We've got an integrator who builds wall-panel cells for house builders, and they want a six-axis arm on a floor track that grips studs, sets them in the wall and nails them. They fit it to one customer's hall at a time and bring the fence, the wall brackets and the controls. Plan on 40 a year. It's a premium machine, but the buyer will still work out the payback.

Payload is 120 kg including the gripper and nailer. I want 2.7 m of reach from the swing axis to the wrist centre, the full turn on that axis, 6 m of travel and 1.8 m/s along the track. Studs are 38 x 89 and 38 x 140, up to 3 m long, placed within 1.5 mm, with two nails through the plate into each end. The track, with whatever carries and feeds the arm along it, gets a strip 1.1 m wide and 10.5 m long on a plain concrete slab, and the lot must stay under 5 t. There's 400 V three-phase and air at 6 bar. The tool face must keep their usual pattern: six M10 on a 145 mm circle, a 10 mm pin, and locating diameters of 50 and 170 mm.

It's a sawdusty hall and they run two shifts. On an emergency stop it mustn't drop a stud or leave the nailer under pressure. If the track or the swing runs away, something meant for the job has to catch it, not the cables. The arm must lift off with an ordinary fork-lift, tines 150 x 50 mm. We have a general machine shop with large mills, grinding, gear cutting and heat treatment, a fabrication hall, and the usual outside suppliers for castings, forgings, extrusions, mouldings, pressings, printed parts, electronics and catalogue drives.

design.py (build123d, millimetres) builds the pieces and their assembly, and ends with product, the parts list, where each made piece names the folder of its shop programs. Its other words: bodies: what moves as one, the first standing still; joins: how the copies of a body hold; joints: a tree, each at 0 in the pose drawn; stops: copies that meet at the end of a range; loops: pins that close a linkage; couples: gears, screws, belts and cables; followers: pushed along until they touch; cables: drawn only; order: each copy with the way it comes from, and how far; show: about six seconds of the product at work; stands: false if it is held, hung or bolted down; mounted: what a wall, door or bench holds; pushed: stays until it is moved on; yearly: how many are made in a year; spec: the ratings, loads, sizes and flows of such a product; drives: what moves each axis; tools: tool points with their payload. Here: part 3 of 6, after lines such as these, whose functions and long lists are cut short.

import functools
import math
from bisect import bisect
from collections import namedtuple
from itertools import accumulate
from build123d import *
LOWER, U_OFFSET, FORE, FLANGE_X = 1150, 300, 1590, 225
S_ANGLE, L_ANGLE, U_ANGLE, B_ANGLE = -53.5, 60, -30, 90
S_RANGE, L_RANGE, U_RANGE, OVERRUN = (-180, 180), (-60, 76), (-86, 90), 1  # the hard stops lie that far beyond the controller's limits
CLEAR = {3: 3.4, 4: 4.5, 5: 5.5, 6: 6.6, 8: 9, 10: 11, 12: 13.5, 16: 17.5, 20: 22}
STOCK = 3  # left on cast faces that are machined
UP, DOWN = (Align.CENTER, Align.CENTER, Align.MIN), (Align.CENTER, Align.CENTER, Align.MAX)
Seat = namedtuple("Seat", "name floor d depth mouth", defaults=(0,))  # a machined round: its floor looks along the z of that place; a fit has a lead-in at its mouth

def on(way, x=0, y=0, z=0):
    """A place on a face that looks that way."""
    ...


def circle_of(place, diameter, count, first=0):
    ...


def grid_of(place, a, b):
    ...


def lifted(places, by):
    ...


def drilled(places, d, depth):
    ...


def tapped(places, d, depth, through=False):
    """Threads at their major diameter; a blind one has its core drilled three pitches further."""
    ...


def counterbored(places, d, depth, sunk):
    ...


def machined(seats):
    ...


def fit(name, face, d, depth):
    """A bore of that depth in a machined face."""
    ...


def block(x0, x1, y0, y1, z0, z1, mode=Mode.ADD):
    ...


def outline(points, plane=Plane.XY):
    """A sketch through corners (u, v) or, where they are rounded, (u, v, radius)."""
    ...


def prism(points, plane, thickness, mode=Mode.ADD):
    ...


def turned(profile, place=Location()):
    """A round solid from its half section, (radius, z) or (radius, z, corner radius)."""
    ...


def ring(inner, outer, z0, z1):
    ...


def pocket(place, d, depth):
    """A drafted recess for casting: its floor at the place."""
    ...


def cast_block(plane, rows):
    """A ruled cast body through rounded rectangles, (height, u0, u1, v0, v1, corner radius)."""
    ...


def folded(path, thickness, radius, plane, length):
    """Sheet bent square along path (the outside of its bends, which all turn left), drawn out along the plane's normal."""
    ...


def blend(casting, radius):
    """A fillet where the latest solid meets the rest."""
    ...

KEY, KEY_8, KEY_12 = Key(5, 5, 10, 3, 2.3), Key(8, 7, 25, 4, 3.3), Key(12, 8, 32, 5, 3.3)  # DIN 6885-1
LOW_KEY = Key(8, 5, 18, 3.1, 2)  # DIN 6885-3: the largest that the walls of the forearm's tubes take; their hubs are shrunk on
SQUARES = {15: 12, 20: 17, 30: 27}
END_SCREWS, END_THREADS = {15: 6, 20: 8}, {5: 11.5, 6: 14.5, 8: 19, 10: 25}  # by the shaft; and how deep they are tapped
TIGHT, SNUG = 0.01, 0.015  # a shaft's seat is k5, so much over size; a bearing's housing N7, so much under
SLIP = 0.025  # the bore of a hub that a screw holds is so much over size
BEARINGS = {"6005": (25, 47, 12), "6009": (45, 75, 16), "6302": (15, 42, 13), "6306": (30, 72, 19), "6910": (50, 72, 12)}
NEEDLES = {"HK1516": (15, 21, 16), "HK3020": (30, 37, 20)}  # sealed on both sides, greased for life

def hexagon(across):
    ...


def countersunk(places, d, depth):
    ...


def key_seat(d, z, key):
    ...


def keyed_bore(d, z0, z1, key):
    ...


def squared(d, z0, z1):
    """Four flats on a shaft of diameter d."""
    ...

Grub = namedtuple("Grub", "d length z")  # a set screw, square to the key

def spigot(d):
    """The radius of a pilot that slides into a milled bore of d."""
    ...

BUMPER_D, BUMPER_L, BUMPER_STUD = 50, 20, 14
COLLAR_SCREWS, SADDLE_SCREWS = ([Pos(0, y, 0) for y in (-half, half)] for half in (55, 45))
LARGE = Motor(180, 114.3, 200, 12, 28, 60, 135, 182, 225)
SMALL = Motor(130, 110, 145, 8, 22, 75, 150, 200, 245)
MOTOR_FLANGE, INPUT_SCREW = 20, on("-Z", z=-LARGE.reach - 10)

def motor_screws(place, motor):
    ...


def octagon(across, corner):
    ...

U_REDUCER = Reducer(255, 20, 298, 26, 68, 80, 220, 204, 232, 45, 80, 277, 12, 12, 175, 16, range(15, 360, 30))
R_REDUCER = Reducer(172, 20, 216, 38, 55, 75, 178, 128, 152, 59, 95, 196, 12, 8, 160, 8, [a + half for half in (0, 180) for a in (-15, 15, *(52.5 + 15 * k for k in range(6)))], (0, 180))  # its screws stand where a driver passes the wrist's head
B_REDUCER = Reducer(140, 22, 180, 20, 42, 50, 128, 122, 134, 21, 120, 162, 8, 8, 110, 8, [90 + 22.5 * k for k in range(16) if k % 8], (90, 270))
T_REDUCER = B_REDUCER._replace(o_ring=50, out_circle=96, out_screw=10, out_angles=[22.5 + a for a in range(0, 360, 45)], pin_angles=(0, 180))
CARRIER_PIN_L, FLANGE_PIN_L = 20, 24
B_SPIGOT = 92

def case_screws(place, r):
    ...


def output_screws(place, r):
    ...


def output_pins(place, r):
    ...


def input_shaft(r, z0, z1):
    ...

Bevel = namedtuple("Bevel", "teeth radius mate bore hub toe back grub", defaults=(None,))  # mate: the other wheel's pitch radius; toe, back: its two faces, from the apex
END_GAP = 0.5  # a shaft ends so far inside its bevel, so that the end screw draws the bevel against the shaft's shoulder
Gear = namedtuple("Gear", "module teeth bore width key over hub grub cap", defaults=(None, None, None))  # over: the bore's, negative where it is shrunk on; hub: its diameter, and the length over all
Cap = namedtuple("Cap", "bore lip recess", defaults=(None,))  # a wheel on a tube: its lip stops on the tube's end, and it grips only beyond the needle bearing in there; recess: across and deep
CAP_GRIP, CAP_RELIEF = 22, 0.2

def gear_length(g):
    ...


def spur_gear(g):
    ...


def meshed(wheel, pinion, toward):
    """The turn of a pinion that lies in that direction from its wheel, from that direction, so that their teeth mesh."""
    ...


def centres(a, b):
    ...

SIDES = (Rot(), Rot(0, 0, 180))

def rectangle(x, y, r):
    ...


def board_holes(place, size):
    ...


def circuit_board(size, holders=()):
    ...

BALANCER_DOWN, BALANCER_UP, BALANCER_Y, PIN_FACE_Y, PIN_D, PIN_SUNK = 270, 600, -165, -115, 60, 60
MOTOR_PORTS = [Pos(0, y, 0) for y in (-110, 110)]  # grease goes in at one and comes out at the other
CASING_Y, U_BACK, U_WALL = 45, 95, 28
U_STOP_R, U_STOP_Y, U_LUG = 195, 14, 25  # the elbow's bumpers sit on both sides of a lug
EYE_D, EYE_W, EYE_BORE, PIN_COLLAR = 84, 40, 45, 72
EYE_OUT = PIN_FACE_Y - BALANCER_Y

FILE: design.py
# Each eye holds a sealed spherical plain bearing, ISO 12240-1, against a shoulder; the cap clamps its inner ring to the pin
BALL_D, BALL_W, BALL_RACE_D, BALL_RACE_W, BALL_FACE_D, EYE_GAP = 60, 32, 68, 25, 50, 1
BALL_Z, COLLAR_END, PIN_CAP_Z, PIN_CAP_T = EYE_OUT - BALL_W / 2, EYE_OUT - EYE_W / 2 - EYE_GAP, EYE_OUT + EYE_W / 2 + EYE_GAP, 6
PIN_END, PIN_SEAT, JOURNAL = BALL_Z + BALL_W - END_GAP, PIN_D / 2 + 0.025, EYE_BORE / 2 - 0.02
PIN_PROFILE = [(0, -PIN_SUNK), (PIN_D / 2 - 1, -PIN_SUNK), (PIN_SEAT, 3 - PIN_SUNK), (PIN_SEAT, 0), (PIN_COLLAR / 2, 0), (PIN_COLLAR / 2, COLLAR_END), (BALL_FACE_D / 2, COLLAR_END), (BALL_FACE_D / 2, BALL_Z), (JOURNAL, BALL_Z),
               (JOURNAL, PIN_END - 1), (EYE_BORE / 2 - 1, PIN_END), (0, PIN_END)]
PIN_CAP_PROFILE = [(0, COLLAR_END - BALL_Z), (BALL_FACE_D / 2, COLLAR_END - BALL_Z), (BALL_FACE_D / 2, 0), (30, 0), (30, PIN_CAP_T), (0, PIN_CAP_T)]
BALANCER_RUN = Vector(BALANCER_UP * math.sin(math.radians(L_ANGLE)), 0, BALANCER_DOWN + BALANCER_UP * math.cos(math.radians(L_ANGLE)))
BALANCER_L = BALANCER_RUN.length


def balancer_eye(z, toward):
    add(turned([(EYE_BORE / 2, -EYE_W / 2), (EYE_D / 2, -EYE_W / 2, 4), (EYE_D / 2, EYE_W / 2, 4), (EYE_BORE / 2, EYE_W / 2)], on("+Y", 0, 0, z)))
    block(-30, 30, 2 - EYE_W / 2, EYE_W / 2 - 2, *sorted((z + 24 * toward, z + 120 * toward)))
    for d, depth in ((BALL_D + 2, EYE_W), (BALL_RACE_D - SNUG, (EYE_W + BALL_RACE_W) / 2)):
        drilled([on("-Y", 0, -EYE_W / 2, z)], d, depth)


def make_eye_ball():
    with BuildPart() as ball:
        Sphere(BALL_D / 2)
        Cylinder(BALL_D, BALL_W, mode=Mode.INTERSECT)
        Cylinder(EYE_BORE / 2, BALL_W, mode=Mode.SUBTRACT)
    return ball.part


def make_eye_race():
    with BuildPart() as race:
        Cylinder(BALL_RACE_D / 2, BALL_RACE_W)
        Sphere(BALL_D / 2 + 0.02, mode=Mode.SUBTRACT)
    return race.part


def make_balancer_cylinder():
    with BuildPart() as cylinder:
        balancer_eye(BALANCER_L, -1)
        add(turned([(0, BALANCER_L - 62), (40, BALANCER_L - 62), (58, BALANCER_L - 85), (58, 200), (55, 195), (49, 195), (49, 390), (22.05, 390), (22.05, 425), (47, 425), (47, 650), (0, 650)]))
    return cylinder.part


def make_balancer_rod():
    """With the sleeve that guards it, which stays in the cylinder's skirt over the whole stroke."""
    with BuildPart() as rod:
        balancer_eye(0, 1)
        add(turned([(0, 95), (36, 95), (48, 115), (48, 310), (45, 310), (45, 130), (22, 130), (22, 535), (46.9, 535), (46.9, 565), (0, 565)]))
    return rod.part


def make_balancer_pin():
    with BuildPart() as pin:
        add(turned(PIN_PROFILE))
        drilled([Pos(0, 0, PIN_END)], CLEAR[12], PIN_END + PIN_SUNK)
    return pin.part


def make_pin_cap():
    with BuildPart() as cap:
        add(turned(PIN_CAP_PROFILE))
        drilled([Pos(0, 0, PIN_CAP_T)], CLEAR[12], PIN_CAP_T + BALL_Z - COLLAR_END)
    return cap.part


# ======== Elbow casing: the forearm runs along -z, U_OFFSET out in x ========
U_SEAT, U_MOTOR = on("-Y", 0, CASING_Y, 0), on("+Y", 0, CASING_Y + U_BACK, 0) * Rot(0, 0, -90)
MOTOR_DECK_Z, CASING_END_Z, CASING_FRONT, CASING_SIDE = -145, -335, 455, 140
WRIST_PINION = Gear(2, 35, SMALL.shaft, 16, KEY_8, SLIP, (38, 30))
SHAFT_DS = {"R": 45, "B": 30, "T": 15}
WHEELS = {"R": Gear(2, 50, SHAFT_DS["R"], 16, LOW_KEY, -0.04, (60, 90), cap=Cap(41.5, 34)), "B": Gear(2, 50, SHAFT_DS["B"], 16, LOW_KEY, -0.03, (40, 50), cap=Cap(20, 10, (33, 5.95))),
          "T": Gear(2, 50, SHAFT_DS["T"], 16, KEY, -0.02, (32, 17))}
WHEEL_STEP, MOTOR_ANGLES = 18, {"R": 127, "B": 233, "T": 0}
WHEEL_ZS = {axis: MOTOR_DECK_Z - SMALL.reach - 1 + k * WHEEL_STEP for k, axis in enumerate(WHEELS)}
DISTANCE_RING = ring(SMALL.shaft + 0.1, 38, 0, WHEEL_STEP)  # two on each motor's shaft put its pinion level with its own wheel
FORE_AXIS = Pos(U_OFFSET, 0, 0)
WRIST_MOTORS = {axis: FORE_AXIS * Rot(0, 0, a) * Pos(centres(WHEELS[axis], WRIST_PINION), 0, MOTOR_DECK_Z) * Rot(0, 0, -a) for axis, a in MOTOR_ANGLES.items()}
FORE_SEAT, FORE_SPIGOT, FORE_FLANGE = on("-Z", U_OFFSET, 0, CASING_END_Z), 160, 22  # this face takes liquid gasket
FORE_SCREWS = circle_of(Location(), 208, 12, 15)  # drawn to 30 kN, which is 137 MPa under their hardened washers
BOX_PLATE_SCREWS = grid_of(on("+X", CASING_FRONT, 0, -198), 56, 140)
GUARD_SCREWS = grid_of(on("-Y", U_OFFSET, -CASING_SIDE, -198), 80, 50)
FILTER_PAD_Y = CASING_SIDE + 3
FILTER_SCREWS = [on("+Y", 350, FILTER_PAD_Y, z) for z in (-180, -220)]
U_PORTS, CHAMBER_PORTS = [U_MOTOR * port for port in MOTOR_PORTS], [on(way, 385, side * CASING_SIDE, -235) for way, side in (("+Y", 1), ("-Y", -1))]
CASING_CLAMP_HOLES = [on("+Y", x, 200, z) for x, z in ((112, -180), (143, -135), (146, -248))]  # for the machining fixture
BRIDGE_SIDE, BRIDGE_MIDDLE = [(-10, -130, 20), (125, -45, 20), (180, -156, 25), (326, -160, 50), (320, -296, 50), (165, -306, 90), (10, -185, 40)], (165, -225)
BRIDGE_ROWS = [(CASING_Y + 4, 0.96), (80, 1), (125, 1), (162, 0.88), (182, 0.62)]  # y, and the size of its side outline there
MOTOR_PADS = [(181, 320, -CASING_SIDE, CASING_SIDE), (320, CASING_FRONT, -68, 68)]  # milled on the deck: x from and to, y from and to
CASING_SEATS = [
    Seat("reducer face", U_SEAT, U_REDUCER.flange + 4, 10), fit("reducer pilot", U_SEAT, U_REDUCER.pilot, U_REDUCER.sunk + 1),
    Seat("motor face", U_MOTOR, 256, 10), fit("motor pilot", U_MOTOR, LARGE.pilot, 5),
    Seat("forearm face", FORE_SEAT, 240, 10), fit("forearm pilot", FORE_SEAT, FORE_SPIGOT, 8),
    *(fit("motor pilot", m, SMALL.pilot, 5) for m in WRIST_MOTORS.values())]


def bridge():
    x0, z0 = BRIDGE_MIDDLE
    return Solid.make_loft([outline([(x0 + size * (x - x0), z0 + size * (z - z0), size * r) for x, z, r in BRIDGE_SIDE], Plane.XZ.offset(-y)).wire() for y, size in BRIDGE_ROWS])


@functools.cache
def casing_casting():
    with BuildPart() as casing:
        add(turned([(0, -STOCK), (160, -STOCK, 6), (160, 60), (150, U_BACK + STOCK, 16), (0, U_BACK + STOCK)], on("+Y", 0, CASING_Y, 0)))
        add(cast_block(Plane.XY, [(MOTOR_DECK_Z + STOCK, 179, CASING_FRONT - 4, 4 - CASING_SIDE, CASING_SIDE - 4, 36), (MOTOR_DECK_Z - 4, 175, CASING_FRONT, -CASING_SIDE, CASING_SIDE, 40),
                                  (-250, 175, CASING_FRONT, -CASING_SIDE, CASING_SIDE, 40), (-280, 178, 442, -132, 132, 62), (-312, 184, 418, -116, 116, 108), (CASING_END_Z - STOCK, 185, 415, -115, 115, 114)]))
        add(bridge())
        prism([(333, -237, 2), (367, -237, 2), (367, -163, 2), (333, -163, 2)], Plane.XZ.offset(-FILTER_PAD_Y), 8)  # pad for the air filter
        add(cast_block(Plane.XY, [(-165, 192, 438, -123, 123, 30), (-245, 192, 438, -123, 123, 30), (-298, 223, 377, -77, 77, 76), (-360, 223, 377, -77, 77, 76)]), mode=Mode.SUBTRACT)  # gear chamber
        add(pocket(FORE_AXIS * on("-Z", z=-160), 20, 10), mode=Mode.SUBTRACT)  # over the T shaft's end screw
        prism([(40, -172, 12), (138, -100, 10), (160, -150, 30), (160, -285, 14)], Plane.XZ.offset(-138), 110, Mode.SUBTRACT)  # the bridge is hollow
        for limit, way, root in zip(U_RANGE, (1, -1), (80, 110)):  # the elbow's stop lugs
            plane, face, low = Plane(Rot(0, 90 + limit - way * OVERRUN, 0) * Plane.XZ.location), U_LUG + BUMPER_L, -U_STOP_R - 28
            add(cast_block(plane, [(-y, *sorted((way * face, way * (face + thick))), low, low + 56, 3) for y, thick in ((U_STOP_Y - 24, 32), (CASING_Y + 10, 55))]))
            add(cast_block(plane, [(-y, *sorted((way * (face - 2), way * (face + 62))), end, -105, 5) for y, end in ((CASING_Y + 6, low - 2), (root, low + 18))]))
        drilled(lifted(WRIST_MOTORS.values(), 10), 80, 40)
        add(pocket(U_SEAT * Pos(0, 0, U_WALL - U_BACK), U_REDUCER.pilot - 2 * STOCK - 8, 90), mode=Mode.SUBTRACT)
        drilled([U_MOTOR * Pos(0, 0, 10)], 68, 40)
        add(pocket(U_MOTOR * Pos(0, 0, STOCK), 262, 50), mode=Mode.SUBTRACT)
    return casing.part


def make_elbow_casing():
    with BuildPart() as casing:
        add(casing_casting())
        for pad in MOTOR_PADS:
            block(*pad, MOTOR_DECK_Z, MOTOR_DECK_Z + 10, Mode.SUBTRACT)
        machined(CASING_SEATS)
        tapped(case_screws(U_SEAT, U_REDUCER), U_REDUCER.case_screw, 22)
        tapped(motor_screws(U_MOTOR, LARGE), LARGE.screw, 18)
        tapped(U_PORTS, 10, U_WALL, through=True)
        tapped(CHAMBER_PORTS, 10, 17, through=True)
        tapped([s for m in WRIST_MOTORS.values() for s in motor_screws(m, SMALL)] + BOX_PLATE_SCREWS, 8, 12)
        tapped([FORE_SEAT * s for s in FORE_SCREWS], 10, 19)
        tapped(GUARD_SCREWS + FILTER_SCREWS, 6, 11)
        drilled(CASING_CLAMP_HOLES, CLEAR[6], 80)
    return casing.part


def make_wrist_pinion():
    return spur_gear(WRIST_PINION)


def make_distance_ring():
    with BuildPart() as spacer:
        add(turned(DISTANCE_RING))
        block(0, SMALL.shaft / 2 + KEY_8.room, -KEY_8.width / 2, KEY_8.width / 2, 0, WHEEL_STEP, Mode.SUBTRACT)
    return spacer.part


def make_r_wheel():
    return spur_gear(WHEELS["R"])


def make_b_wheel():
    return spur_gear(WHEELS["B"])


def make_t_wheel():
    return spur_gear(WHEELS["T"])


GUARD_Z, GUARD_T, GUARD_W, GUARD_FOOT_Z, GUARD_BEND = 230, 5, 120, -240, 9
GUARD_HEAD = [(U_OFFSET + x, y + 10) for x, y in octagon(220, 50)]
BRACKET, BRACKET_T = on("+Y", 0, CASING_Y + U_BACK + MOTOR_FLANGE, 0) * Rot(0, 0, 180), 5  # on the elbow motor's flange: x back, y up
BRACKET_SCREWS, ELBOW_SADDLE = motor_screws(Location(), LARGE)[::3], Pos(135, 160, BRACKET_T) * Rot(0, 0, 140)


def make_harness_bracket():
    with BuildPart() as bracket:
        prism([(89, -37), (52, -74, 4), (66, -90, 6), (100, -90, 10), (135, -20, 30), (184, 198, 8), (158, 216, 8), (66, 112, 20), (52, 74, 4), (89, 37)], Plane.XY, BRACKET_T)
        drilled(lifted(BRACKET_SCREWS, BRACKET_T), CLEAR[LARGE.screw], BRACKET_T)
        tapped([ELBOW_SADDLE * s for s in SADDLE_SCREWS], 4, BRACKET_T, through=True)
    return bracket.part


def make_motor_guard():
    with BuildPart() as guard:
        folded([(-CASING_SIDE + 40, GUARD_Z), (-CASING_SIDE - GUARD_T, GUARD_Z), (-CASING_SIDE - GUARD_T, GUARD_FOOT_Z)], GUARD_T, GUARD_BEND, Plane.YZ.offset(U_OFFSET - GUARD_W / 2), GUARD_W)
        prism(GUARD_HEAD, Plane.XY.offset(GUARD_Z - GUARD_T), GUARD_T)
        drilled(lifted(GUARD_SCREWS, GUARD_T), CLEAR[6], GUARD_T)
    return guard.part


FILTER = on("-X", 275, 255, -222)


def make_air_filter():
    """A filter and oiler on its own bracket; its ports look along the forearm."""
    with BuildPart() as unit:
        add(turned([(0, -14), (10, -14), (10, -4), (26, 0), (34, 12), (34, 48), (36, 48), (36, 62), (29, 62), (29, 150, 12), (0, 150)], FILTER))
        for way in ("+Z", "-Z"):
            add(turned([(0, 0), (15, 0), (15, 46), (10, 46), (10, 62), (12, 62), (12, 80), (0, 80)], on(way, 250, 255, -222)))
        block(335, 365, FILTER_PAD_Y, FILTER_PAD_Y + 4, -235, -165)
        block(335, 339, FILTER_PAD_Y, 205, -235, -195)
        prism([(339, 201), (339, 207), (262, 240), (262, 232)], Plane.XY.offset(-235), 40)
        drilled(lifted(FILTER_SCREWS, 4), CLEAR[6], 4)
    return unit.part


# ---- The box on the elbow: z out of its back ----
BOX = on("+X", CASING_FRONT + 6, -8, -199)
BOX_H, BOX_W, BOX_DEEP, LID_DEEP, BOX_WALL, BOX_RIM = 426, 310, 108, 42, 4, 5
BOX_SCREWS = grid_of(Location(), 350, 230)
IO_BOARD, IO_SIZE = Pos(20, 0, BOX_WALL), (100, 140)
TERMINALS = {"supply": Pos(-40, 20, 12), "swing": Pos(40, -48, 12), "valves": Pos(40, -12, 12), "hub": Pos(40, 30, 12), "dump": Pos(-40, -40, 12)}  # the plugs on the valve board
BOX_GLANDS = [on(way, side * BOX_H / 2, y, 55) for way, side, ys in (("-X", -1, (-42, 12, 65)), ("+X", 1, (-110, -80, -50, -20)), ("-X", -1, (100,))) for y in ys]
DUMP_BOSS, DUMP_T = 30, 22
DUMP = Pos(-112, -16, BOX_WALL + DUMP_BOSS)
DUMP_SCREWS, DUMP_PLUG = [Pos(x, -13, 0) for x in (-22.75, 22.75)], on("+X", 78, -31.5, DUMP_T / 2)
DUMP_IN, DUMP_OUT = (on("-X", x - 24, y, DUMP_T / 2) for x, y in ((-11, 32), (0, -32)))
DUMP_EXHAUST = on("+X", 11 + 24, 32, DUMP_T / 2)
EXHAUST, BREATHER, BULKHEAD_L = on("-Y", 10, -BOX_W / 2, 78), on("-Y", 70, -BOX_W / 2, 78), 16  # in the wall on the hinge's side


def make_box_plate():
    with BuildPart() as plate:
        prism(rectangle(190, 130, 10), Plane.XY.offset(-6), 6)
        countersunk([BOX.inverse() * s * Pos(0, 0, 6) for s in BOX_PLATE_SCREWS], 8, 6)
        tapped(BOX_SCREWS, 6, 6, through=True)
    return plate.part


def box_rim(z, knuckles):
    """The lip at the seam, with the hinge's knuckles on one side and the padlock's eye on the other."""
    plane = Plane.XY.offset(z)
    extrude(outline(rectangle(BOX_H / 2 + 4, BOX_W / 2 + 4, 18), plane) - outline(rectangle(BOX_H / 2 - 1, BOX_W / 2 - 1, 13), plane), BOX_RIM, dir=plane.z_dir)
    prism([(-26, BOX_W / 2), (26, BOX_W / 2), (12, BOX_W / 2 + 22, 6), (-12, BOX_W / 2 + 22, 6)], plane, BOX_RIM)
    drilled([Pos(0, BOX_W / 2 + 12, z + BOX_RIM)], 9, BOX_RIM)
    for x in knuckles:
        add(turned(ring(0, 11, -14.5, 14.5), on("+X", x, -BOX_W / 2 - 10, BOX_DEEP)))
        block(x - 14.5, x + 14.5, -BOX_W / 2 - 10, -BOX_W / 2, z, z + BOX_RIM)


def make_box_body():
    with BuildPart() as box:
        prism(rectangle(BOX_H / 2, BOX_W / 2, 14), Plane.XY, BOX_DEEP)
        prism(rectangle(BOX_H / 2 - BOX_WALL, BOX_W / 2 - BOX_WALL, 10), Plane.XY.offset(BOX_WALL), BOX_DEEP, Mode.SUBTRACT)
        with Locations(*board_holes(IO_BOARD, IO_SIZE)):
            Cylinder(5, 6, align=UP)
        drilled(board_holes(IO_BOARD * Pos(0, 0, 6), IO_SIZE), 3, 7)
        with Locations(*[DUMP * s for s in DUMP_SCREWS]):
            Cylinder(7, DUMP_BOSS, align=DOWN)
        drilled([DUMP * s for s in DUMP_SCREWS], 4, 11)
        drilled(lifted(BOX_SCREWS, BOX_WALL), CLEAR[6], BOX_WALL)
        drilled([*BOX_GLANDS, EXHAUST, BREATHER], 20, BOX_WALL)
        box_rim(BOX_DEEP - BOX_RIM, (-170, -110, 110, 170))
    return box.part


def make_box_lid():
    with BuildPart() as lid:
        prism(rectangle(BOX_H / 2, BOX_W / 2, 14), Plane.XY.offset(BOX_DEEP), LID_DEEP)
        fillet(lid.faces().sort_by(Axis.Z)[-1].edges(), 8)
        prism(rectangle(BOX_H / 2 - BOX_WALL, BOX_W / 2 - BOX_WALL, 10), Plane.XY.offset(BOX_DEEP), LID_DEEP - BOX_WALL, Mode.SUBTRACT)
        prism(rectangle(BOX_H / 2 - 24, BOX_W / 2 - 24, 8), Plane.XY.offset(BOX_DEEP + LID_DEEP - 1), 1, Mode.SUBTRACT)  # a sunk panel
        box_rim(BOX_DEEP, (-140, 140))
    return lid.part


def make_dump_valve():
    """A 3/2 valve, G1/4, lying on z = 0, with its coil and three elbows; it is shut and vents the tool while the coil is off."""
    with BuildPart() as valve:
        block(-32, 41, -17.5, 17.5, 0, DUMP_T)
        block(41, 70, -42.5, 12.5, 0, DUMP_T)
        add(turned(ring(0, 16, -8, 0), DUMP_PLUG))
        for port in (DUMP_IN, DUMP_OUT, DUMP_EXHAUST):
            add(turned([(0, -34), (10, -34, 6), (10, 0), (0, 0)], port))
            add(turned(ring(0, 14, 0, abs(port.position.Y)), on("+Y" if port.position.Y > 0 else "-Y", (port * Pos(0, 0, -24)).position.X, 0, DUMP_T / 2)))
        drilled(lifted(DUMP_SCREWS, DUMP_T), 4.3, DUMP_T)
    return valve.part


def make_exhaust_silencer():
    """On a bulkhead fitting, which takes the dump valve's hose inside the box."""
    with BuildPart() as silencer:
        add(turned([(0, -BULKHEAD_L), (10, -BULKHEAD_L), (10, 10), (13, 10), (13, 48, 3), (0, 48)]))
        extrude(hexagon(24), 6)
    return silencer.part


def make_breather():
    with BuildPart() as vent:
        add(turned([(6, -9), (10, -9), (10, 0), (11, 0), (11, 11, 2), (0, 11), (0, 0), (6, 0)]))
        extrude(hexagon(24), 5)
    return vent.part


def make_cable_gland():
    with BuildPart() as gland:
        add(turned([(0, -9), (10, -9), (10, 0), (11, 6), (11, 20), (9, 25), (0, 25)]))
        extrude(hexagon(24), 6)
        drilled([Pos(0, 0, 25)], 13, 34)
    return gland.part


def make_box_latch():
    with BuildPart() as latch:
        block(-20, 20, 0, 8, -48, 22)
        block(-13, 13, 8, 14, -44, 2)
        block(-13, 13, 0, 8, 8, 17, Mode.SUBTRACT)
        block(-20, 20, 0, 4, -BOX_RIM, BOX_RIM, Mode.SUBTRACT)
    return latch.part


def make_valve_board():
    return circuit_board(IO_SIZE)


# ======== Forearm and its three shafts, about their own axis ========
BELL_Z, FORE_D, ROOT_D, STRAP_Z = -1320, 160, 182, -1200
R_SEAT = on("-Z", 0, 0, BELL_Z)
# A shaft seal in the root shuts the gear chamber's grease in. The bearing behind it floats in an H7 bore, as the forearm grows more than the R shaft, which its reducer locates
SPIGOT_Z, ROOT_SEAL_W, ROOT_FLOAT, ROOT_PLAY = CASING_END_Z + 6, 8, 1, 0.02
ROOT_SEAL_Z = SPIGOT_Z - 1 - ROOT_SEAL_W
ROOT_BEARING_Z = ROOT_SEAL_Z - ROOT_FLOAT - BEARINGS["6009"][2]
R_WALL_Z, R_SEAL_D, R_SEAL_W = BELL_Z + 37, 62, 7  # a wall with a shaft seal shuts the R reducer's grease in
R_PORTS = [on(way, 0, side * R_REDUCER.flange / 2, R_WALL_Z - 8.5) for way, side in (("+Y", 1), ("-Y", -1))]
FLANGE_BACK_Z, FLANGE_ROOT, FLANGE_FILLET = CASING_END_Z - FORE_FLANGE, ROOT_D / 2 + 0.5, 2  # the flange's back is turned flat for the washers, down to that radius

FORE_SKIN = [(114, CASING_END_Z + STOCK), (115, FLANGE_BACK_Z - FLANGE_FILLET), (ROOT_D / 2, FLANGE_BACK_Z - FLANGE_FILLET, 2.5), (ROOT_D / 2, -485, 30), (FORE_D / 2, -540, 60), (FORE_D / 2, -1212, 6), (ROOT_D / 2, -1222, 6),
             (ROOT_D / 2, -1246, 6), (R_REDUCER.flange / 2, -1260, 10), (R_REDUCER.flange / 2, BELL_Z - STOCK)]
FORE_ROOM = [(32, SPIGOT_Z + STOCK), (32, -364), (78, -370, 8), (78, -480), (FORE_D / 2 - 11, -540), (FORE_D / 2 - 11, R_WALL_Z + 14, 8), (R_SEAL_D / 2 - STOCK, R_WALL_Z + 14), (R_SEAL_D / 2 - STOCK, R_WALL_Z),
             (R_REDUCER.pilot / 2 - STOCK, R_WALL_Z, 2), (R_REDUCER.pilot / 2 - STOCK, BELL_Z - STOCK)]
FORE_ROOT_CUT = [(FORE_SPIGOT / 2 - 1, SPIGOT_Z), (spigot(FORE_SPIGOT), SPIGOT_Z - 1), (spigot(FORE_SPIGOT), CASING_END_Z), (116, CASING_END_Z)]
ROOT_RACE, ROOT_FLOOR_Z = (BEARINGS["6009"][1] + ROOT_PLAY) / 2, ROOT_BEARING_Z - ROOT_FLOAT
FORE_BEARING_CUT = [(ROOT_RACE + 1, SPIGOT_Z), (ROOT_RACE, SPIGOT_Z - 1), (ROOT_RACE, ROOT_FLOOR_Z), (31, ROOT_FLOOR_Z)]
FORE_BELL_CUT = [(R_REDUCER.pilot / 2 + 1, BELL_Z), (R_REDUCER.pilot / 2, BELL_Z + 1), (R_REDUCER.pilot / 2, BELL_Z + R_REDUCER.sunk + 1), (R_REDUCER.pilot / 2 - STOCK - 1, BELL_Z + R_REDUCER.sunk + 1)]
FORE_SEAL_CUT = [(R_SEAL_D / 2 + 1, R_WALL_Z), (R_SEAL_D / 2, R_WALL_Z + 1), (R_SEAL_D / 2, R_WALL_Z + R_SEAL_W + 1), (R_SEAL_D / 2 - STOCK - 1, R_WALL_Z + R_SEAL_W + 1)]
# Each shaft: its lower end, its bore as bought, its needle bearings, the bevel on its end, and the heights of the further needle bearings that steady the next shaft.
# The R tube's bore is ground to its cups' size after hardening, from each end to a shoulder. The B tube is bought as hardened hollow shaft, ground to 30 k5 and honed right through to 21 N7.
# The longest spans, 720 of B and 450 of T, whirl at 7300 and 9000 rpm; the shafts run at 2450, and at 4900 against each other
Shaft = namedtuple("Shaft", "low bore needle bevel steadies")
B_BEVELS = (Bevel(24, 30, 40, 30, 46, 31, 58, Grub(6, 8, 51)), Bevel(32, 40, 30, 20, 36, 23.25, 47))  # module 2.5: their tips, 64 and 83 across, pass the wrist base's neck and pilot
T_BEVELS = (Bevel(18, 18, 22, 15, 26, 15.4, 30), Bevel(22, 22, 18, 15, 26, 12.6, 30))
# The T shaft hangs in the B tube between two needle thrust bearings. The lower one, right behind the bevel, sets the mesh and takes its 1490 N. On the upper one a disc spring
# draws the shaft up with 640 N, more than the 470 N with which the spiral pulls in reverse, and gives 0.2 either way as the shafts warm
THRUST_PARTS = {"Thrust race": (15.2, 28, 2.75), "Thrust cage": (15.1, 28, 2), "Thrust washer": (15.1, 28, 1)}  # LS, AXK and AS 1528
THRUST_H, DISC_SPRING = sum(size[2] for size in THRUST_PARTS.values()), (16.3, 31.5, 0.8, 1.2)  # DIN 2093 C 31.5, 1.85 high when free
SHAFTS = {"R": Shaft(BELL_Z - 60, 36, "HK3020", None, (-1170, -450)), "B": Shaft(T_BEVELS[0].back + THRUST_H - FORE, NEEDLES["HK1516"][1], "HK1516", B_BEVELS[0], (-1100, -650)),
          "T": Shaft(T_BEVELS[0].toe + END_GAP - FORE, 0, None, T_BEVELS[0], ())}
R_SEATS, R_KEY_Z = (BELL_Z + 55, ROOT_BEARING_Z), BELL_Z - 8  # between these the R tube stays as drawn; the other two are ground all along


def forearm_skin():
    return turned([(0, SPIGOT_Z + STOCK), (FORE_SPIGOT / 2 + STOCK, SPIGOT_Z + STOCK), (FORE_SPIGOT / 2 + STOCK, CASING_END_Z + STOCK), *FORE_SKIN, (0, BELL_Z - STOCK)])


def forearm_casting():
    return forearm_skin() - turned([(0, FORE_ROOM[0][1]), *FORE_ROOM, (0, FORE_ROOM[-1][1])])


def make_forearm():
    with BuildPart() as forearm:
        add(forearm_casting())
        add(turned([(0, ROOT_FLOOR_Z), *FORE_BEARING_CUT[::-1], *FORE_ROOT_CUT, (116, SPIGOT_Z + 10), (0, SPIGOT_Z + 10)]), mode=Mode.SUBTRACT)
        add(turned([(0, FORE_BELL_CUT[-1][1]), *FORE_BELL_CUT[::-1], (116, BELL_Z), (116, BELL_Z - 10), (0, BELL_Z - 10)]), mode=Mode.SUBTRACT)
        add(turned([(0, FORE_SEAL_CUT[-1][1]), *FORE_SEAL_CUT[::-1], (0, R_WALL_Z)]), mode=Mode.SUBTRACT)
        low = FLANGE_BACK_Z - 2 * FLANGE_FILLET - 0.5
        add(turned([(FLANGE_ROOT, low, FLANGE_FILLET), (118, low), (118, FLANGE_BACK_Z), (FLANGE_ROOT, FLANGE_BACK_Z, FLANGE_FILLET)]), mode=Mode.SUBTRACT)
        tapped(R_PORTS, 10, 27, through=True)
        drilled([on("-Z", 0, 0, FLANGE_BACK_Z) * s for s in FORE_SCREWS], CLEAR[10], FORE_FLANGE)
        tapped(case_screws(R_SEAT, R_REDUCER), R_REDUCER.case_screw, 20)
    return forearm.part


def wheel_place(axis):
    """Teeth up, hub down."""
    return on("-Z", z=WHEEL_ZS[axis] + WHEELS[axis].width)


def shaft_top(axis):
    return wheel_place(axis).position.Z - (WHEELS[axis].cap.lip if WHEELS[axis].cap else 0)


def shaft_keys(axis):
    wheel = WHEELS[axis]
    return [wheel_place(axis).position.Z - (gear_length(wheel) - CAP_GRIP / 2 if wheel.cap else wheel.width / 2), *[R_KEY_Z] * (axis == "R")]


def ground_bores(axis):
    """The lengths of a drawn tube's bore that are ground out for its needle bearings."""
    shaft = SHAFTS[axis]
    _, cup, width = NEEDLES[shaft.needle]
    return [(shaft.low, shaft.steadies[0] + width / 2), (shaft.steadies[-1] - width / 2, shaft_top(axis))] * (shaft.bore < cup)


def make_disc_spring():
    """As fitted."""
    bore, outer, thick, high = DISC_SPRING
    with BuildPart() as spring:
        add(turned([(bore / 2, 0), (outer / 2, high - thick), (outer / 2, high), (bore / 2, thick)]))
    return spring.part


def drive_shaft(axis):
    shaft, d, top = SHAFTS[axis], SHAFT_DS[axis], shaft_top(axis)
    with BuildPart() as piece:
        r = (d + TIGHT) / 2
        add(turned([(shaft.bore / 2, shaft.low), (r - 0.4, shaft.low), (r, shaft.low + 0.4), (r, top - 0.4), (r - 0.4, top), (shaft.bore / 2, top)]))
        if shaft.bevel:
            squared(d, shaft.low, shaft.bevel.back - FORE)
        else:
            add(turned(ring(shaft.bore, d + 1, *R_SEATS)))
        if shaft.needle:
            for z0, z1 in ground_bores(axis):
                drilled([Pos(0, 0, z1)], NEEDLES[shaft.needle][1], z1 - z0)
        else:
            tapped([on("-Z", 0, 0, shaft.low)], END_SCREWS[d], END_THREADS[END_SCREWS[d]])
            tapped([Pos(0, 0, top)], 5, END_THREADS[5])
        for z in shaft_keys(axis):
            key_seat(d, z, WHEELS[axis].key)
    return piece.part


def make_r_shaft():
    return drive_shaft("R")


def make_b_shaft():
    return drive_shaft("B")


def make_t_shaft():
    return drive_shaft("T")


def make_r_reducer_input():
    with BuildPart() as gear:
        input_shaft(R_REDUCER, 2 - R_REDUCER.sunk, 60)
        keyed_bore(SHAFT_DS["R"] - 0.03, 2 - R_REDUCER.sunk, 60, LOW_KEY)
        drilled([Pos(0, 0, 60)], SHAFT_DS["R"] + CAP_RELIEF, 36)  # free over the needle bearing
    return gear.part


def make_hose_strap():
    with BuildPart() as strap:
        add(turned(ring(FORE_D, FORE_D + 5, STRAP_Z - 7, STRAP_Z + 7)))
        block(-7, 7, -150, -FORE_D / 2 - 2, STRAP_Z - 7, STRAP_Z + 7)
        add(turned(ring(44, 50, STRAP_Z - 7, STRAP_Z + 7), Pos(0, -172, 0)))
    return strap.part


# ======== Wrist: its centre is the origin, y is the bend axis, x points to the flange, z up the forearm ========
HEAD_D, HEAD_Y, NECK_FLANGE_Z, NECK_BORE, NECK_BEARING_Z = 134, 55, 175, 69, 112
R_FACE_Z = FORE + BELL_Z - R_REDUCER.height
B_SEAT = on("+Y", 0, -HEAD_Y - B_REDUCER.height, 0)
FAR_Y, NEAR_Y, CHAMBER_Y, SPUR_Y, WRIST_COVER_Y, T_SEAT_X = B_REDUCER.thick - B_REDUCER.height - HEAD_Y, 58, 72, 80, 97, 155
T_SEAT = on("+X", T_SEAT_X, 0, 0)
CROSS_GEARS = (Gear(2, 58, 15, 12, KEY, -0.02), Gear(2, 42, 15, 12, KEY, -0.02))
CROSS_X = centres(*CROSS_GEARS)
CROSS_AXES = [on("+Y"), on("+Y", CROSS_X) * Rot(0, 0, meshed(*CROSS_GEARS, 0))]
TRUNNIONS, TRUNNION_D, TRUNNION_Y = [on("+Y"), on("+Y", CROSS_X)], 50, 32
TRUNNION_SCREWS = circle_of(Pos(0, 0, CHAMBER_Y), 63, 4, 45)
TRUNNION_FLANGE = 4  # its seat leaves a wall of 2 to the T reducer's pilot
TRUNNION_END = CHAMBER_Y + TRUNNION_FLANGE
CHEEK_R = 74
WRIST_COVER_SCREWS = [on("+Y", x, WRIST_COVER_Y, z) for x, z in ((-68, 0), (-34, 59), (-34, -59), (50, 66), (50, -66), (132, 54), (132, -54))]
GASKET_T, GASKET_GAP, WRIST_COVER_T = 1, 0.8, 6  # squeezed by 20%
WRIST_COVER_OUT = WRIST_COVER_Y + GASKET_GAP + WRIST_COVER_T
WRIST_PORTS = [on("+Y", x, WRIST_COVER_OUT, z) for x, z in ((0, 48), (CROSS_X, -32))]
HEAD_PORTS = [on(way, side * HEAD_D / 2, 0, 0) for way, side in (("+X", 1), ("-X", -1))]  # grease for the first two bevel pairs
CONE_PORTS = [Pos(93, 0, side * 45) * Rot(0, side * 37 - 90, 0) for side in (1, -1)]  # for the last pair and the T reducer
HEAD_SEAL_D, HEAD_SEAL_W = 62, 7  # a shaft seal on the trunnion, inside the bearing, shuts the head's grease in
HEAD_SHOULDER, HEAD_SEAL_SUNK = on("+Y", y=HEAD_Y - BEARINGS["6910"][2]), 0.5
SLEEVE_ROOM = 0.2  # under the R carrier, so that the wrist base's flange always seats first
NECK_SLEEVE = ring(62, BEARINGS["6306"][1] - 0.2, NECK_BEARING_Z + BEARINGS["6306"][2], R_FACE_Z - SLEEVE_ROOM)  # these two take the bevel's thrust
PINION_SLEEVE = ring(SHAFT_DS["B"] + 0.15, 38, B_BEVELS[0].back, NECK_BEARING_Z - 0.05)
R_PINS, B_PINS = output_pins(Pos(0, 0, R_FACE_Z), R_REDUCER), output_pins(on("-Y", 0, -HEAD_Y, 0), B_REDUCER)
WRIST_BASE_SEATS = [
    Seat("flange", Pos(0, 0, R_FACE_Z + 5), 204, 10), fit("carrier seat", Pos(0, 0, R_FACE_Z + 5), R_REDUCER.face, 5), fit("bearing seat", Pos(0, 0, R_FACE_Z), BEARINGS["6306"][1] - SNUG, R_FACE_Z - NECK_BEARING_Z),
    Seat("carrier face", on("-Y", 0, -HEAD_Y, 0), HEAD_D + 6, 10), fit("carrier pilot", on("-Y", 0, -HEAD_Y, 0), B_SPIGOT, 5), fit("bearing seat", on("+Y", 0, HEAD_Y, 0), BEARINGS["6910"][1] - SNUG, BEARINGS["6910"][2]),
    fit("seal bore", HEAD_SHOULDER, HEAD_SEAL_D, HEAD_SEAL_SUNK + HEAD_SEAL_W)]
HOUSING_SEATS = [
    Seat("cover face", on("+Y", 42, WRIST_COVER_Y, 0), 290, 10), *(Seat("trunnion face", t * Pos(0, 0, CHAMBER_Y), 80, 6) for t in TRUNNIONS),
    *(fit("trunnion bore", t * Pos(0, 0, CHAMBER_Y), TRUNNION_D, CHAMBER_Y + 1 - y) for t, y in zip(TRUNNIONS, (NEAR_Y, TRUNNION_Y))),
    Seat("reducer face", on("-Y", 0, FAR_Y, 0), B_REDUCER.flange + 8, 10), fit("reducer bore", on("-Y", 0, FAR_Y, 0), B_REDUCER.pilot, 26),
    Seat("reducer face", T_SEAT, 260, 10), fit("reducer pilot", T_SEAT, T_REDUCER.pilot, T_REDUCER.sunk + 1)]


@functools.cache
def wrist_base_casting():
    seal, shoulder = HEAD_SEAL_D / 2 - STOCK, HEAD_SHOULDER.position.Y + STOCK
    with BuildPart() as base:
        add(turned([(0, -HEAD_Y - STOCK), (HEAD_D / 2, -HEAD_Y - STOCK), (HEAD_D / 2, HEAD_Y, 8), (0, HEAD_Y)], on("+Y")))
        add(cast_block(Plane.XY, [(20, -45, 45, -52, 52, 26), (145, -45, 45, -53, 53, 30), (158, -56, 56, -56, 56, 30), (NECK_FLANGE_Z + 2, -58, 58, -58, 58, 32)]))
        blend(base, 5)
        add(turned([(0, NECK_FLANGE_Z), (96, NECK_FLANGE_Z, 4), (96, R_FACE_Z + 5 + STOCK), (0, R_FACE_Z + 5 + STOCK)]))
        blend(base, 3)
        add(turned([(0, -70), (B_SPIGOT / 2 - STOCK, -70), (B_SPIGOT / 2 - STOCK, -51), (B_SPIGOT / 2, -48), (B_SPIGOT / 2, 30, 4), (seal, 30), (seal, shoulder), (32, shoulder, 3), (32, 70), (0, 70)], on("+Y")), mode=Mode.SUBTRACT)
        add(turned([(0, 15), (NECK_BORE / 2, 15), (NECK_BORE / 2, NECK_BEARING_Z - 5), (NECK_BORE / 2 - 0.6, NECK_BEARING_Z), (NECK_BORE / 2 - 0.6, 220), (0, 220)]), mode=Mode.SUBTRACT)
    return base.part


def make_wrist_base():
    with BuildPart() as base:
        add(wrist_base_casting())
        machined(WRIST_BASE_SEATS)
        drilled(output_screws(on("-Z", 0, 0, NECK_FLANGE_Z), R_REDUCER), CLEAR[R_REDUCER.out_screw], 30)
        tapped(output_screws(on("-Y", 0, -HEAD_Y, 0), B_REDUCER), B_REDUCER.out_screw, 20)
        drilled(R_PINS + B_PINS, 8, CARRIER_PIN_L / 2 + 0.3)
        tapped(HEAD_PORTS, 10, 23, through=True)
    return base.part


def cheek_outline(r, front):
    return [(-r, 34 - r, 20), (34 - r, -r, 20), (front, -r, 34), (front, r, 34), (34 - r, r, 20), (-r, r - 34, 20)]


def gear_chamber(y):
    with BuildSketch() as sketch:
        Circle(63)
        with Locations((CROSS_X, 0)):
            Circle(47)
    return Plane.XZ.offset(-y) * sketch.sketch


@functools.cache
def housing_casting():
    front = T_SEAT_X + STOCK
    with BuildPart() as housing:
        prism(cheek_outline(CHEEK_R, front), Plane.XZ.offset(-WRIST_COVER_Y - STOCK), WRIST_COVER_Y + STOCK - NEAR_Y)
        prism([(-92, -92, 91), (30, -92, 150), (140, -56, 10), (140, 56, 10), (30, 92, 150), (-92, 92, 91)], Plane.XZ.offset(60), -FAR_Y - 62)
        add(turned(ring(0, B_REDUCER.flange + 2, -5, STOCK), on("-Y", 0, FAR_Y, 0)))
        add(turned([(0, 71), (12, 71), (33, 84), (88, 126, 14), (92, front), (0, front)], on("+X")))
        add(turned(ring(0, 62, 0, NEAR_Y + 2), on("+Y", CROSS_X)))
        extrude(gear_chamber(CHAMBER_Y + 2), -40, mode=Mode.SUBTRACT)
        drilled([on("+Y", 0, 80, 0)], TRUNNION_D - 5, 25)
        drilled([on("+Y", CROSS_X, 80, 0)], TRUNNION_D - 5, 77)
        drilled([on("-Y", 0, -100, 0)], B_REDUCER.pilot - 2 * STOCK, 42)
        add(turned([(0, 98), (27, 98), (30, 131), (T_REDUCER.pilot / 2 - STOCK, 131), (T_REDUCER.pilot / 2 - STOCK, 170), (0, 170)], on("+X")), mode=Mode.SUBTRACT)
    return housing.part


def make_wrist_housing():
    with BuildPart() as housing:
        add(housing_casting())
        machined(HOUSING_SEATS)
        tapped(case_screws(on("-Y", 0, FAR_Y, 0), B_REDUCER) + case_screws(T_SEAT, T_REDUCER), 8, 17)
        tapped([t * s for t in TRUNNIONS for s in TRUNNION_SCREWS], 5, 9.3)
        tapped(WRIST_COVER_SCREWS, 5, 11)
        tapped(CONE_PORTS, 10, 36, through=True)
    return housing.part


def make_wrist_cover():
    with BuildPart() as cover:
        prism(cheek_outline(CHEEK_R, T_SEAT_X), Plane.XZ.offset(-WRIST_COVER_OUT), WRIST_COVER_T)
        drilled(lifted(WRIST_COVER_SCREWS, GASKET_GAP + WRIST_COVER_T), CLEAR[5], WRIST_COVER_T)
        tapped(WRIST_PORTS, 10, WRIST_COVER_T, through=True)
    return cover.part


GASKET_Y = WRIST_COVER_Y + (GASKET_GAP + GASKET_T) / 2


def make_wrist_gasket():
    with BuildPart() as gasket:
        prism(cheek_outline(CHEEK_R, T_SEAT_X), Plane.XZ.offset(-GASKET_Y), GASKET_T)
        extrude(gear_chamber(GASKET_Y), GASKET_T, mode=Mode.SUBTRACT)
        drilled(lifted(WRIST_COVER_SCREWS, GASKET_T), CLEAR[5], 2 * GASKET_T)
    return gasket.part


def make_neck_sleeve():
    with BuildPart() as sleeve:
        add(turned(NECK_SLEEVE))
    return sleeve.part


def make_pinion_sleeve():
    with BuildPart() as sleeve:
        add(turned(PINION_SLEEVE))
    return sleeve.part


CAP_FLANGE, CAP_H, CAP_FLOOR = 6, 40, 8
CAP_PORT = Pos(0, 0, CAP_H)  # grease for the B reducer
CAP_PROFILE = [(0, CAP_H), (71, CAP_H), (74, CAP_H - 3), (74, CAP_FLANGE), (B_REDUCER.flange / 2, CAP_FLANGE), (B_REDUCER.flange / 2, 0), (B_REDUCER.pilot / 2 + 1, 0), (B_REDUCER.pilot / 2 + 0.1, 1),
               (B_REDUCER.pilot / 2 + 0.1, CAP_H - CAP_FLOOR), (0, CAP_H - CAP_FLOOR)]


def make_reducer_cap():
    with BuildPart() as cap:
        add(turned(CAP_PROFILE))
        drilled(case_screws(Pos(0, 0, CAP_FLANGE), B_REDUCER), CLEAR[8], CAP_FLANGE)
        tapped([CAP_PORT], 10, CAP_FLOOR, through=True)
    return cap.part


# The apexes of the bevel wheels, in their reducers' frames
INPUT_BEVELS = {"B": (on("-Z", z=HEAD_Y + B_REDUCER.height), B_BEVELS[1]), "T": (Pos(0, 0, CROSS_X - T_SEAT_X), T_BEVELS[1])}


def stub_end(apex, bevel):
    return apex * on("-Z", z=bevel.toe + END_GAP)


def bevel_stub(apex, bevel):
    """An input gear's squared and tapped end."""
    with BuildSketch() as square:
        Circle(bevel.bore / 2)
        Rectangle(SQUARES[bevel.bore], SQUARES[bevel.bore], mode=Mode.INTERSECT)
    extrude(stub_end(apex, bevel) * square.sketch, bevel.toe + END_GAP - bevel.back)
    tapped([stub_end(apex, bevel)], END_SCREWS[bevel.bore], END_THREADS[END_SCREWS[bevel.bore]])


def make_b_reducer_input():
    apex, bevel = INPUT_BEVELS["B"]
    with BuildPart() as gear:
        input_shaft(B_REDUCER, 2 - B_REDUCER.sunk, apex.position.Z - bevel.back)
        bevel_stub(apex, bevel)
    return gear.part


def make_t_reducer_input():
    apex, bevel = INPUT_BEVELS["T"]
    with BuildPart() as gear:
        input_shaft(T_REDUCER, apex.position.Z + bevel.back, T_REDUCER.height - 4)
        bevel_stub(apex, bevel)
    return gear.part


SMALL_RACE, SMALL_RACE_W = (BEARINGS["6302"][1] - SNUG) / 2, BEARINGS["6302"][2]
TRUNNION_LEAD = 3  # a cone opens the lip of the head's seal, whose track is hardened and plunge-ground; the flange takes liquid gasket
TRUNNION_PROFILE = [(SMALL_RACE + 0.5, TRUNNION_Y), (TRUNNION_D / 2 - 1, TRUNNION_Y), (TRUNNION_D / 2 - 0.01, TRUNNION_Y + TRUNNION_LEAD), (TRUNNION_D / 2 - 0.01, CHAMBER_Y), (38, CHAMBER_Y), (38, TRUNNION_END), (SMALL_RACE + 0.5, TRUNNION_END),
                    (SMALL_RACE, TRUNNION_END - 0.5), (SMALL_RACE, TRUNNION_END - SMALL_RACE_W), (18, TRUNNION_END - SMALL_RACE_W), (18, TRUNNION_Y + SMALL_RACE_W), (SMALL_RACE, TRUNNION_Y + SMALL_RACE_W), (SMALL_RACE, TRUNNION_Y + 0.5)]
SEAT_15, SEAT_25 = (15 + TIGHT) / 2, (25 + TIGHT) / 2
# An end screw draws the bevel, and another the spur gear, over spacer rings and a bearing's inner ring against the shaft's collar, so that the trunnion's shoulder locates it both ways
CROSS_KEY, CROSS_ENDS = SPUR_Y + 5, (T_BEVELS[0].toe + END_GAP, SPUR_Y + CROSS_GEARS[0].width - END_GAP)
CROSS_SQUARE, ACCESS_D = TRUNNION_Y - 1, 10.5
CROSS_PROFILE = [(0, CROSS_ENDS[0]), (7, CROSS_ENDS[0]), (SEAT_15, CROSS_ENDS[0] + 0.5), (SEAT_15, TRUNNION_Y + SMALL_RACE_W), (10.5, TRUNNION_Y + SMALL_RACE_W), (10.5, TRUNNION_END - SMALL_RACE_W), (SEAT_15, TRUNNION_END - SMALL_RACE_W),
                 (SEAT_15, CROSS_ENDS[1] - 0.5), (7, CROSS_ENDS[1]), (0, CROSS_ENDS[1])]


def make_trunnion():
    with BuildPart() as trunnion:
        add(turned(TRUNNION_PROFILE))
        drilled(lifted(TRUNNION_SCREWS, TRUNNION_FLANGE), CLEAR[5], TRUNNION_FLANGE)
    return trunnion.part


def make_cross_shaft():
    with BuildPart() as shaft:
        add(turned(CROSS_PROFILE))
        key_seat(15, CROSS_KEY, KEY)
        squared(15, CROSS_ENDS[0], CROSS_SQUARE)
        tapped([on("-Z", z=CROSS_ENDS[0])], 6, END_THREADS[6])
        tapped([Pos(0, 0, CROSS_ENDS[1])], 5, END_THREADS[5])
    return shaft.part


def cross_gear(k):
    """The trunnion's screws go in through its four holes, which also take a puller."""
    g = CROSS_GEARS[k]
    with BuildPart() as gear:
        add(spur_gear(g))
        drilled([CROSS_AXES[k].inverse() * TRUNNIONS[k] * s * Pos(0, 0, g.width - CHAMBER_Y) for s in TRUNNION_SCREWS], ACCESS_D, g.width)
    return gear.part


def make_cross_wheel():
    return cross_gear(0)


def make_cross_pinion():
    return cross_gear(1)


# Tool flange: six M10 on a 145 circle, a 10 pin, locating diameters 50 and 170
FLANGE, FLANGE_T, FLANGE_SUNK = on("+X", FLANGE_X), FLANGE_X - T_SEAT_X - T_REDUCER.height, 10.2
TOOL_SCREWS, TOOL_PIN, CARRIER_PINS = circle_of(Location(), 145, 6, 30), Pos(145 / 2, 0, 0), output_pins(Location(), T_REDUCER)
FLANGE_PROFILE = [(0, -6), (25, -6), (25, -0.5), (25.5, 0), (84, 0), (85, -1), (85, -FLANGE_T - 2), (84, -FLANGE_T - 3), (T_REDUCER.face / 2 + 0.5, -FLANGE_T - 3), (T_REDUCER.face / 2, -FLANGE_T - 2.5), (T_REDUCER.face / 2, -FLANGE_T), (0, -FLANGE_T)]


PILOT_PROFILE = [(0, -5.9), (24.5, -5.9), (24.97, -5.4), (24.97, 0), (9.98, 0), (9.98, 11), (9, 12), (0, 12)]


def make_tool_pilot():
    """Centres the tool in the flange's 50 recess."""
    with BuildPart() as pilot:
        add(turned(PILOT_PROFILE))
    return pilot.part


def make_tool_flange():
    with BuildPart() as flange:
        add(turned(FLANGE_PROFILE))
        counterbored(output_screws(Location(), T_REDUCER), T_REDUCER.out_screw, FLANGE_T, FLANGE_SUNK)
        drilled([pin * on("-Z", z=-FLANGE_T) for pin in CARRIER_PINS], 10, FLANGE_PIN_L / 2 + 0.3)
        tapped(TOOL_SCREWS, 10, FLANGE_T + 3, through=True)
        drilled([TOOL_PIN], 10, FLANGE_PIN_L / 2)
    return flange.part


# ======== Tool, in the wrist's frame ========
BACK_X, BACK_T, BACK_TOP = FLANGE_X, 20, 165
DECK_X, TOOL_DECK_Z, TOOL_DECK_T, SIDE_Y, SIDE_T = BACK_X + BACK_T, 20, 15, 178, 12
TOOL_TOP = TOOL_DECK_Z + TOOL_DECK_T
RIB_Y, RIB_T = 112, 15
RIBS = [Pos(0, y, 0) for y in (-RIB_Y, RIB_Y)]
RIB_BACK_SCREWS = [on("-X", DECK_X, 0, z) for z in (-15, -75)]
RIB_TOP_SCREWS = [Pos(x, 0, TOOL_DECK_Z) for x in (300, 470)]
DECK_SCREWS = [on("-X", DECK_X, y, TOOL_DECK_Z + TOOL_DECK_T / 2) for y in (-135, -100, 100, 135)]
SIDE_SCREWS = [(x, TOOL_DECK_Z + TOOL_DECK_T / 2) for x in (455, 482)]
AirCylinder = namedtuple("AirCylinder", "bore side high stroke rod span holes")
JAW_CYLINDER = AirCylinder(40, 52, 194, 150, 16, 38, (30, 109))
# Pointing down, the jaws' tips take a stud that lies flat, across its 89 or 140, and lay it on the wall's brackets. For nailing they take one to three
# across their 38, with the edge against the side plates' feet
STUD_X, GRIP_Z, JAW_GAP, PAD_H, LOWER_JAW_T = 636, -78, 2, 6, 15
LOWER_JAW_TOP = GRIP_Z - JAW_GAP - PAD_H
CYLINDER_X, CYLINDER_Y, ROD_END = 586, SIDE_Y - JAW_CYLINDER.side / 2, on("-Z", z=-12)
CYLINDER_Z = LOWER_JAW_TOP - ROD_END.position.Z
JAW_CYLINDERS = [Pos(CYLINDER_X, 0, CYLINDER_Z) * side * Pos(0, CYLINDER_Y, 0) for side in SIDES]
# Each lower jaw hangs on a ram with a size 20 profile rail, whose block on the side plate bears 350 N m; the tip grip asks 73, and 87 at the peak.
# The cylinder only pulls. In a guide's frame y = 0 on the side plate and z = 0 on the lower jaw
GUIDE_X, GUIDE_W, GUIDE_H, GUIDE_L, GUIDE_Z, PROFILE_W, PROFILE_H, RAM_T, RAM_SUNK = 524, 44, 30, 92, 4, 20, 17.5, 20, 7
JAW_GUIDES, RAM_L = [Pos(GUIDE_X, 0, LOWER_JAW_TOP) * side * Pos(0, SIDE_Y, 0) for side in SIDES], GUIDE_Z + GUIDE_L + JAW_CYLINDER.stroke
GUIDE_SCREWS = grid_of(on("+Y", z=GUIDE_Z + GUIDE_L / 2), 32, 50)
PROFILE_SCREWS = [on("-Y", 0, -GUIDE_H, RAM_L / 2 + z) for z in range(-90, 91, 60)]
RAM_SCREWS = [on("-Z", x, -GUIDE_H - RAM_T / 2, 0) for x in (-12, 12)]
JAW_X, JAW_L, JAW_Y0, JAW_Y1, JAW_TOP, JAW_LOW = 670, 104, 104, 146, 20, -75
SHOE_Z, SHOE_LEAD = -40, 8
JAW_SIDES = [Pos(JAW_X, 0, 0) * side for side in SIDES]
JAW_BLOCK_SCREWS = [(x, z) for x in (-34, 34) for z in (4, -26)]
UPPER_JAW_SCREWS = [Pos(x, (JAW_Y0 + JAW_Y1) / 2, SHOE_Z) for x in (-30, 30)]
FENCE_SCREWS, FENCE_T = [(455, -75), (490, -82)], 8
HOOD_SCREWS = [Pos(BACK_X + BACK_T / 2, y, BACK_TOP) for y in (-50, 50)]
HOOD_Y, HOOD_WALL = 85, 5
HOOD_LID_SCREWS = [on(way, x, side * (HOOD_Y + 4), z) for way, side in (("+Y", 1), ("-Y", -1)) for x, z in ((225, 274), (320, 282))]
CAMERA_SCREWS = [on("-Z", 290, y, BACK_TOP) for y in (-25, 25)]
SENSOR_SCREWS = grid_of(on("-Z", 395, -40, TOOL_DECK_Z), 60, 100)
VALVE_SCREWS = [on("-Z", 298, y, TOOL_DECK_Z) for y in (35, 85)]
HUB_SCREWS = [on("-Z", x, -160, TOOL_DECK_Z) for x in (350, 420)]
SWING_POST, SWING_POST_L, SWING_POST_W, SWING_POST_H = Pos(385, 148, TOOL_TOP), 130, 60, 40
SWING_SCREWS = grid_of(SWING_POST, 100, 32)


def side_holes(points, side, y=SIDE_Y):
    return [on("+Y" if side > 0 else "-Y", x, side * y, z) for x, z in points]


def cylinder_side_holes(c):
    return [on("+Y", x, c.side / 2, z) for x in (-c.span / 2, c.span / 2) for z in c.holes]


def make_back_plate():
    with BuildPart() as plate:
        half = [(150, -100, 20), (150, 60, 20), (HOOD_Y, 120, 20), (HOOD_Y, BACK_TOP)]
        prism(half + [(-y, *rest) for y, *rest in half[::-1]], Plane.YZ.offset(BACK_X), BACK_T)
        drilled(lifted([FLANGE * s for s in TOOL_SCREWS], BACK_T), CLEAR[10], BACK_T)
        drilled([FLANGE * TOOL_PIN * on("-Z")], 10, FLANGE_PIN_L / 2 + 0.3)
        drilled([FLANGE * on("-Z")], 20, BACK_T)
        drilled(lifted(DECK_SCREWS + [rib * s for rib in RIBS for s in RIB_BACK_SCREWS], BACK_T), CLEAR[8], BACK_T)
        tapped(HOOD_SCREWS, 6, 14)
    return plate.part


def make_tool_deck():
    with BuildPart() as deck:
        half = [(DECK_X, SIDE_Y), (496, SIDE_Y), (496, 122, 6), (590, 122, 10)]
        prism(half + [(x, -y, *r) for x, y, *r in half[::-1]], Plane.XY.offset(TOOL_DECK_Z), TOOL_DECK_T)
        prism(rectangle(36, 70, 12), Plane.XY.offset(TOOL_DECK_Z).shift_origin((525, 0, TOOL_DECK_Z)), TOOL_DECK_T, Mode.SUBTRACT)
        countersunk(lifted([rib * s for rib in RIBS for s in RIB_TOP_SCREWS], TOOL_DECK_T), 8, TOOL_DECK_T)
        drilled(SENSOR_SCREWS + VALVE_SCREWS + HUB_SCREWS, CLEAR[6], TOOL_DECK_T)
        tapped(SWING_SCREWS, 8, TOOL_DECK_T, through=True)
        tapped(DECK_SCREWS + side_holes(SIDE_SCREWS, 1) + side_holes(SIDE_SCREWS, -1), 8, 18)
    return deck.part


def make_tool_rib():
    with BuildPart() as rib:
        prism([(DECK_X, TOOL_DECK_Z), (DECK_X, -95), (285, -95, 10), (490, -15, 10), (490, TOOL_DECK_Z)], Plane.XZ.offset(-RIB_T / 2), RIB_T)
        tapped(RIB_BACK_SCREWS + RIB_TOP_SCREWS, 8, 18)
    return rib.part
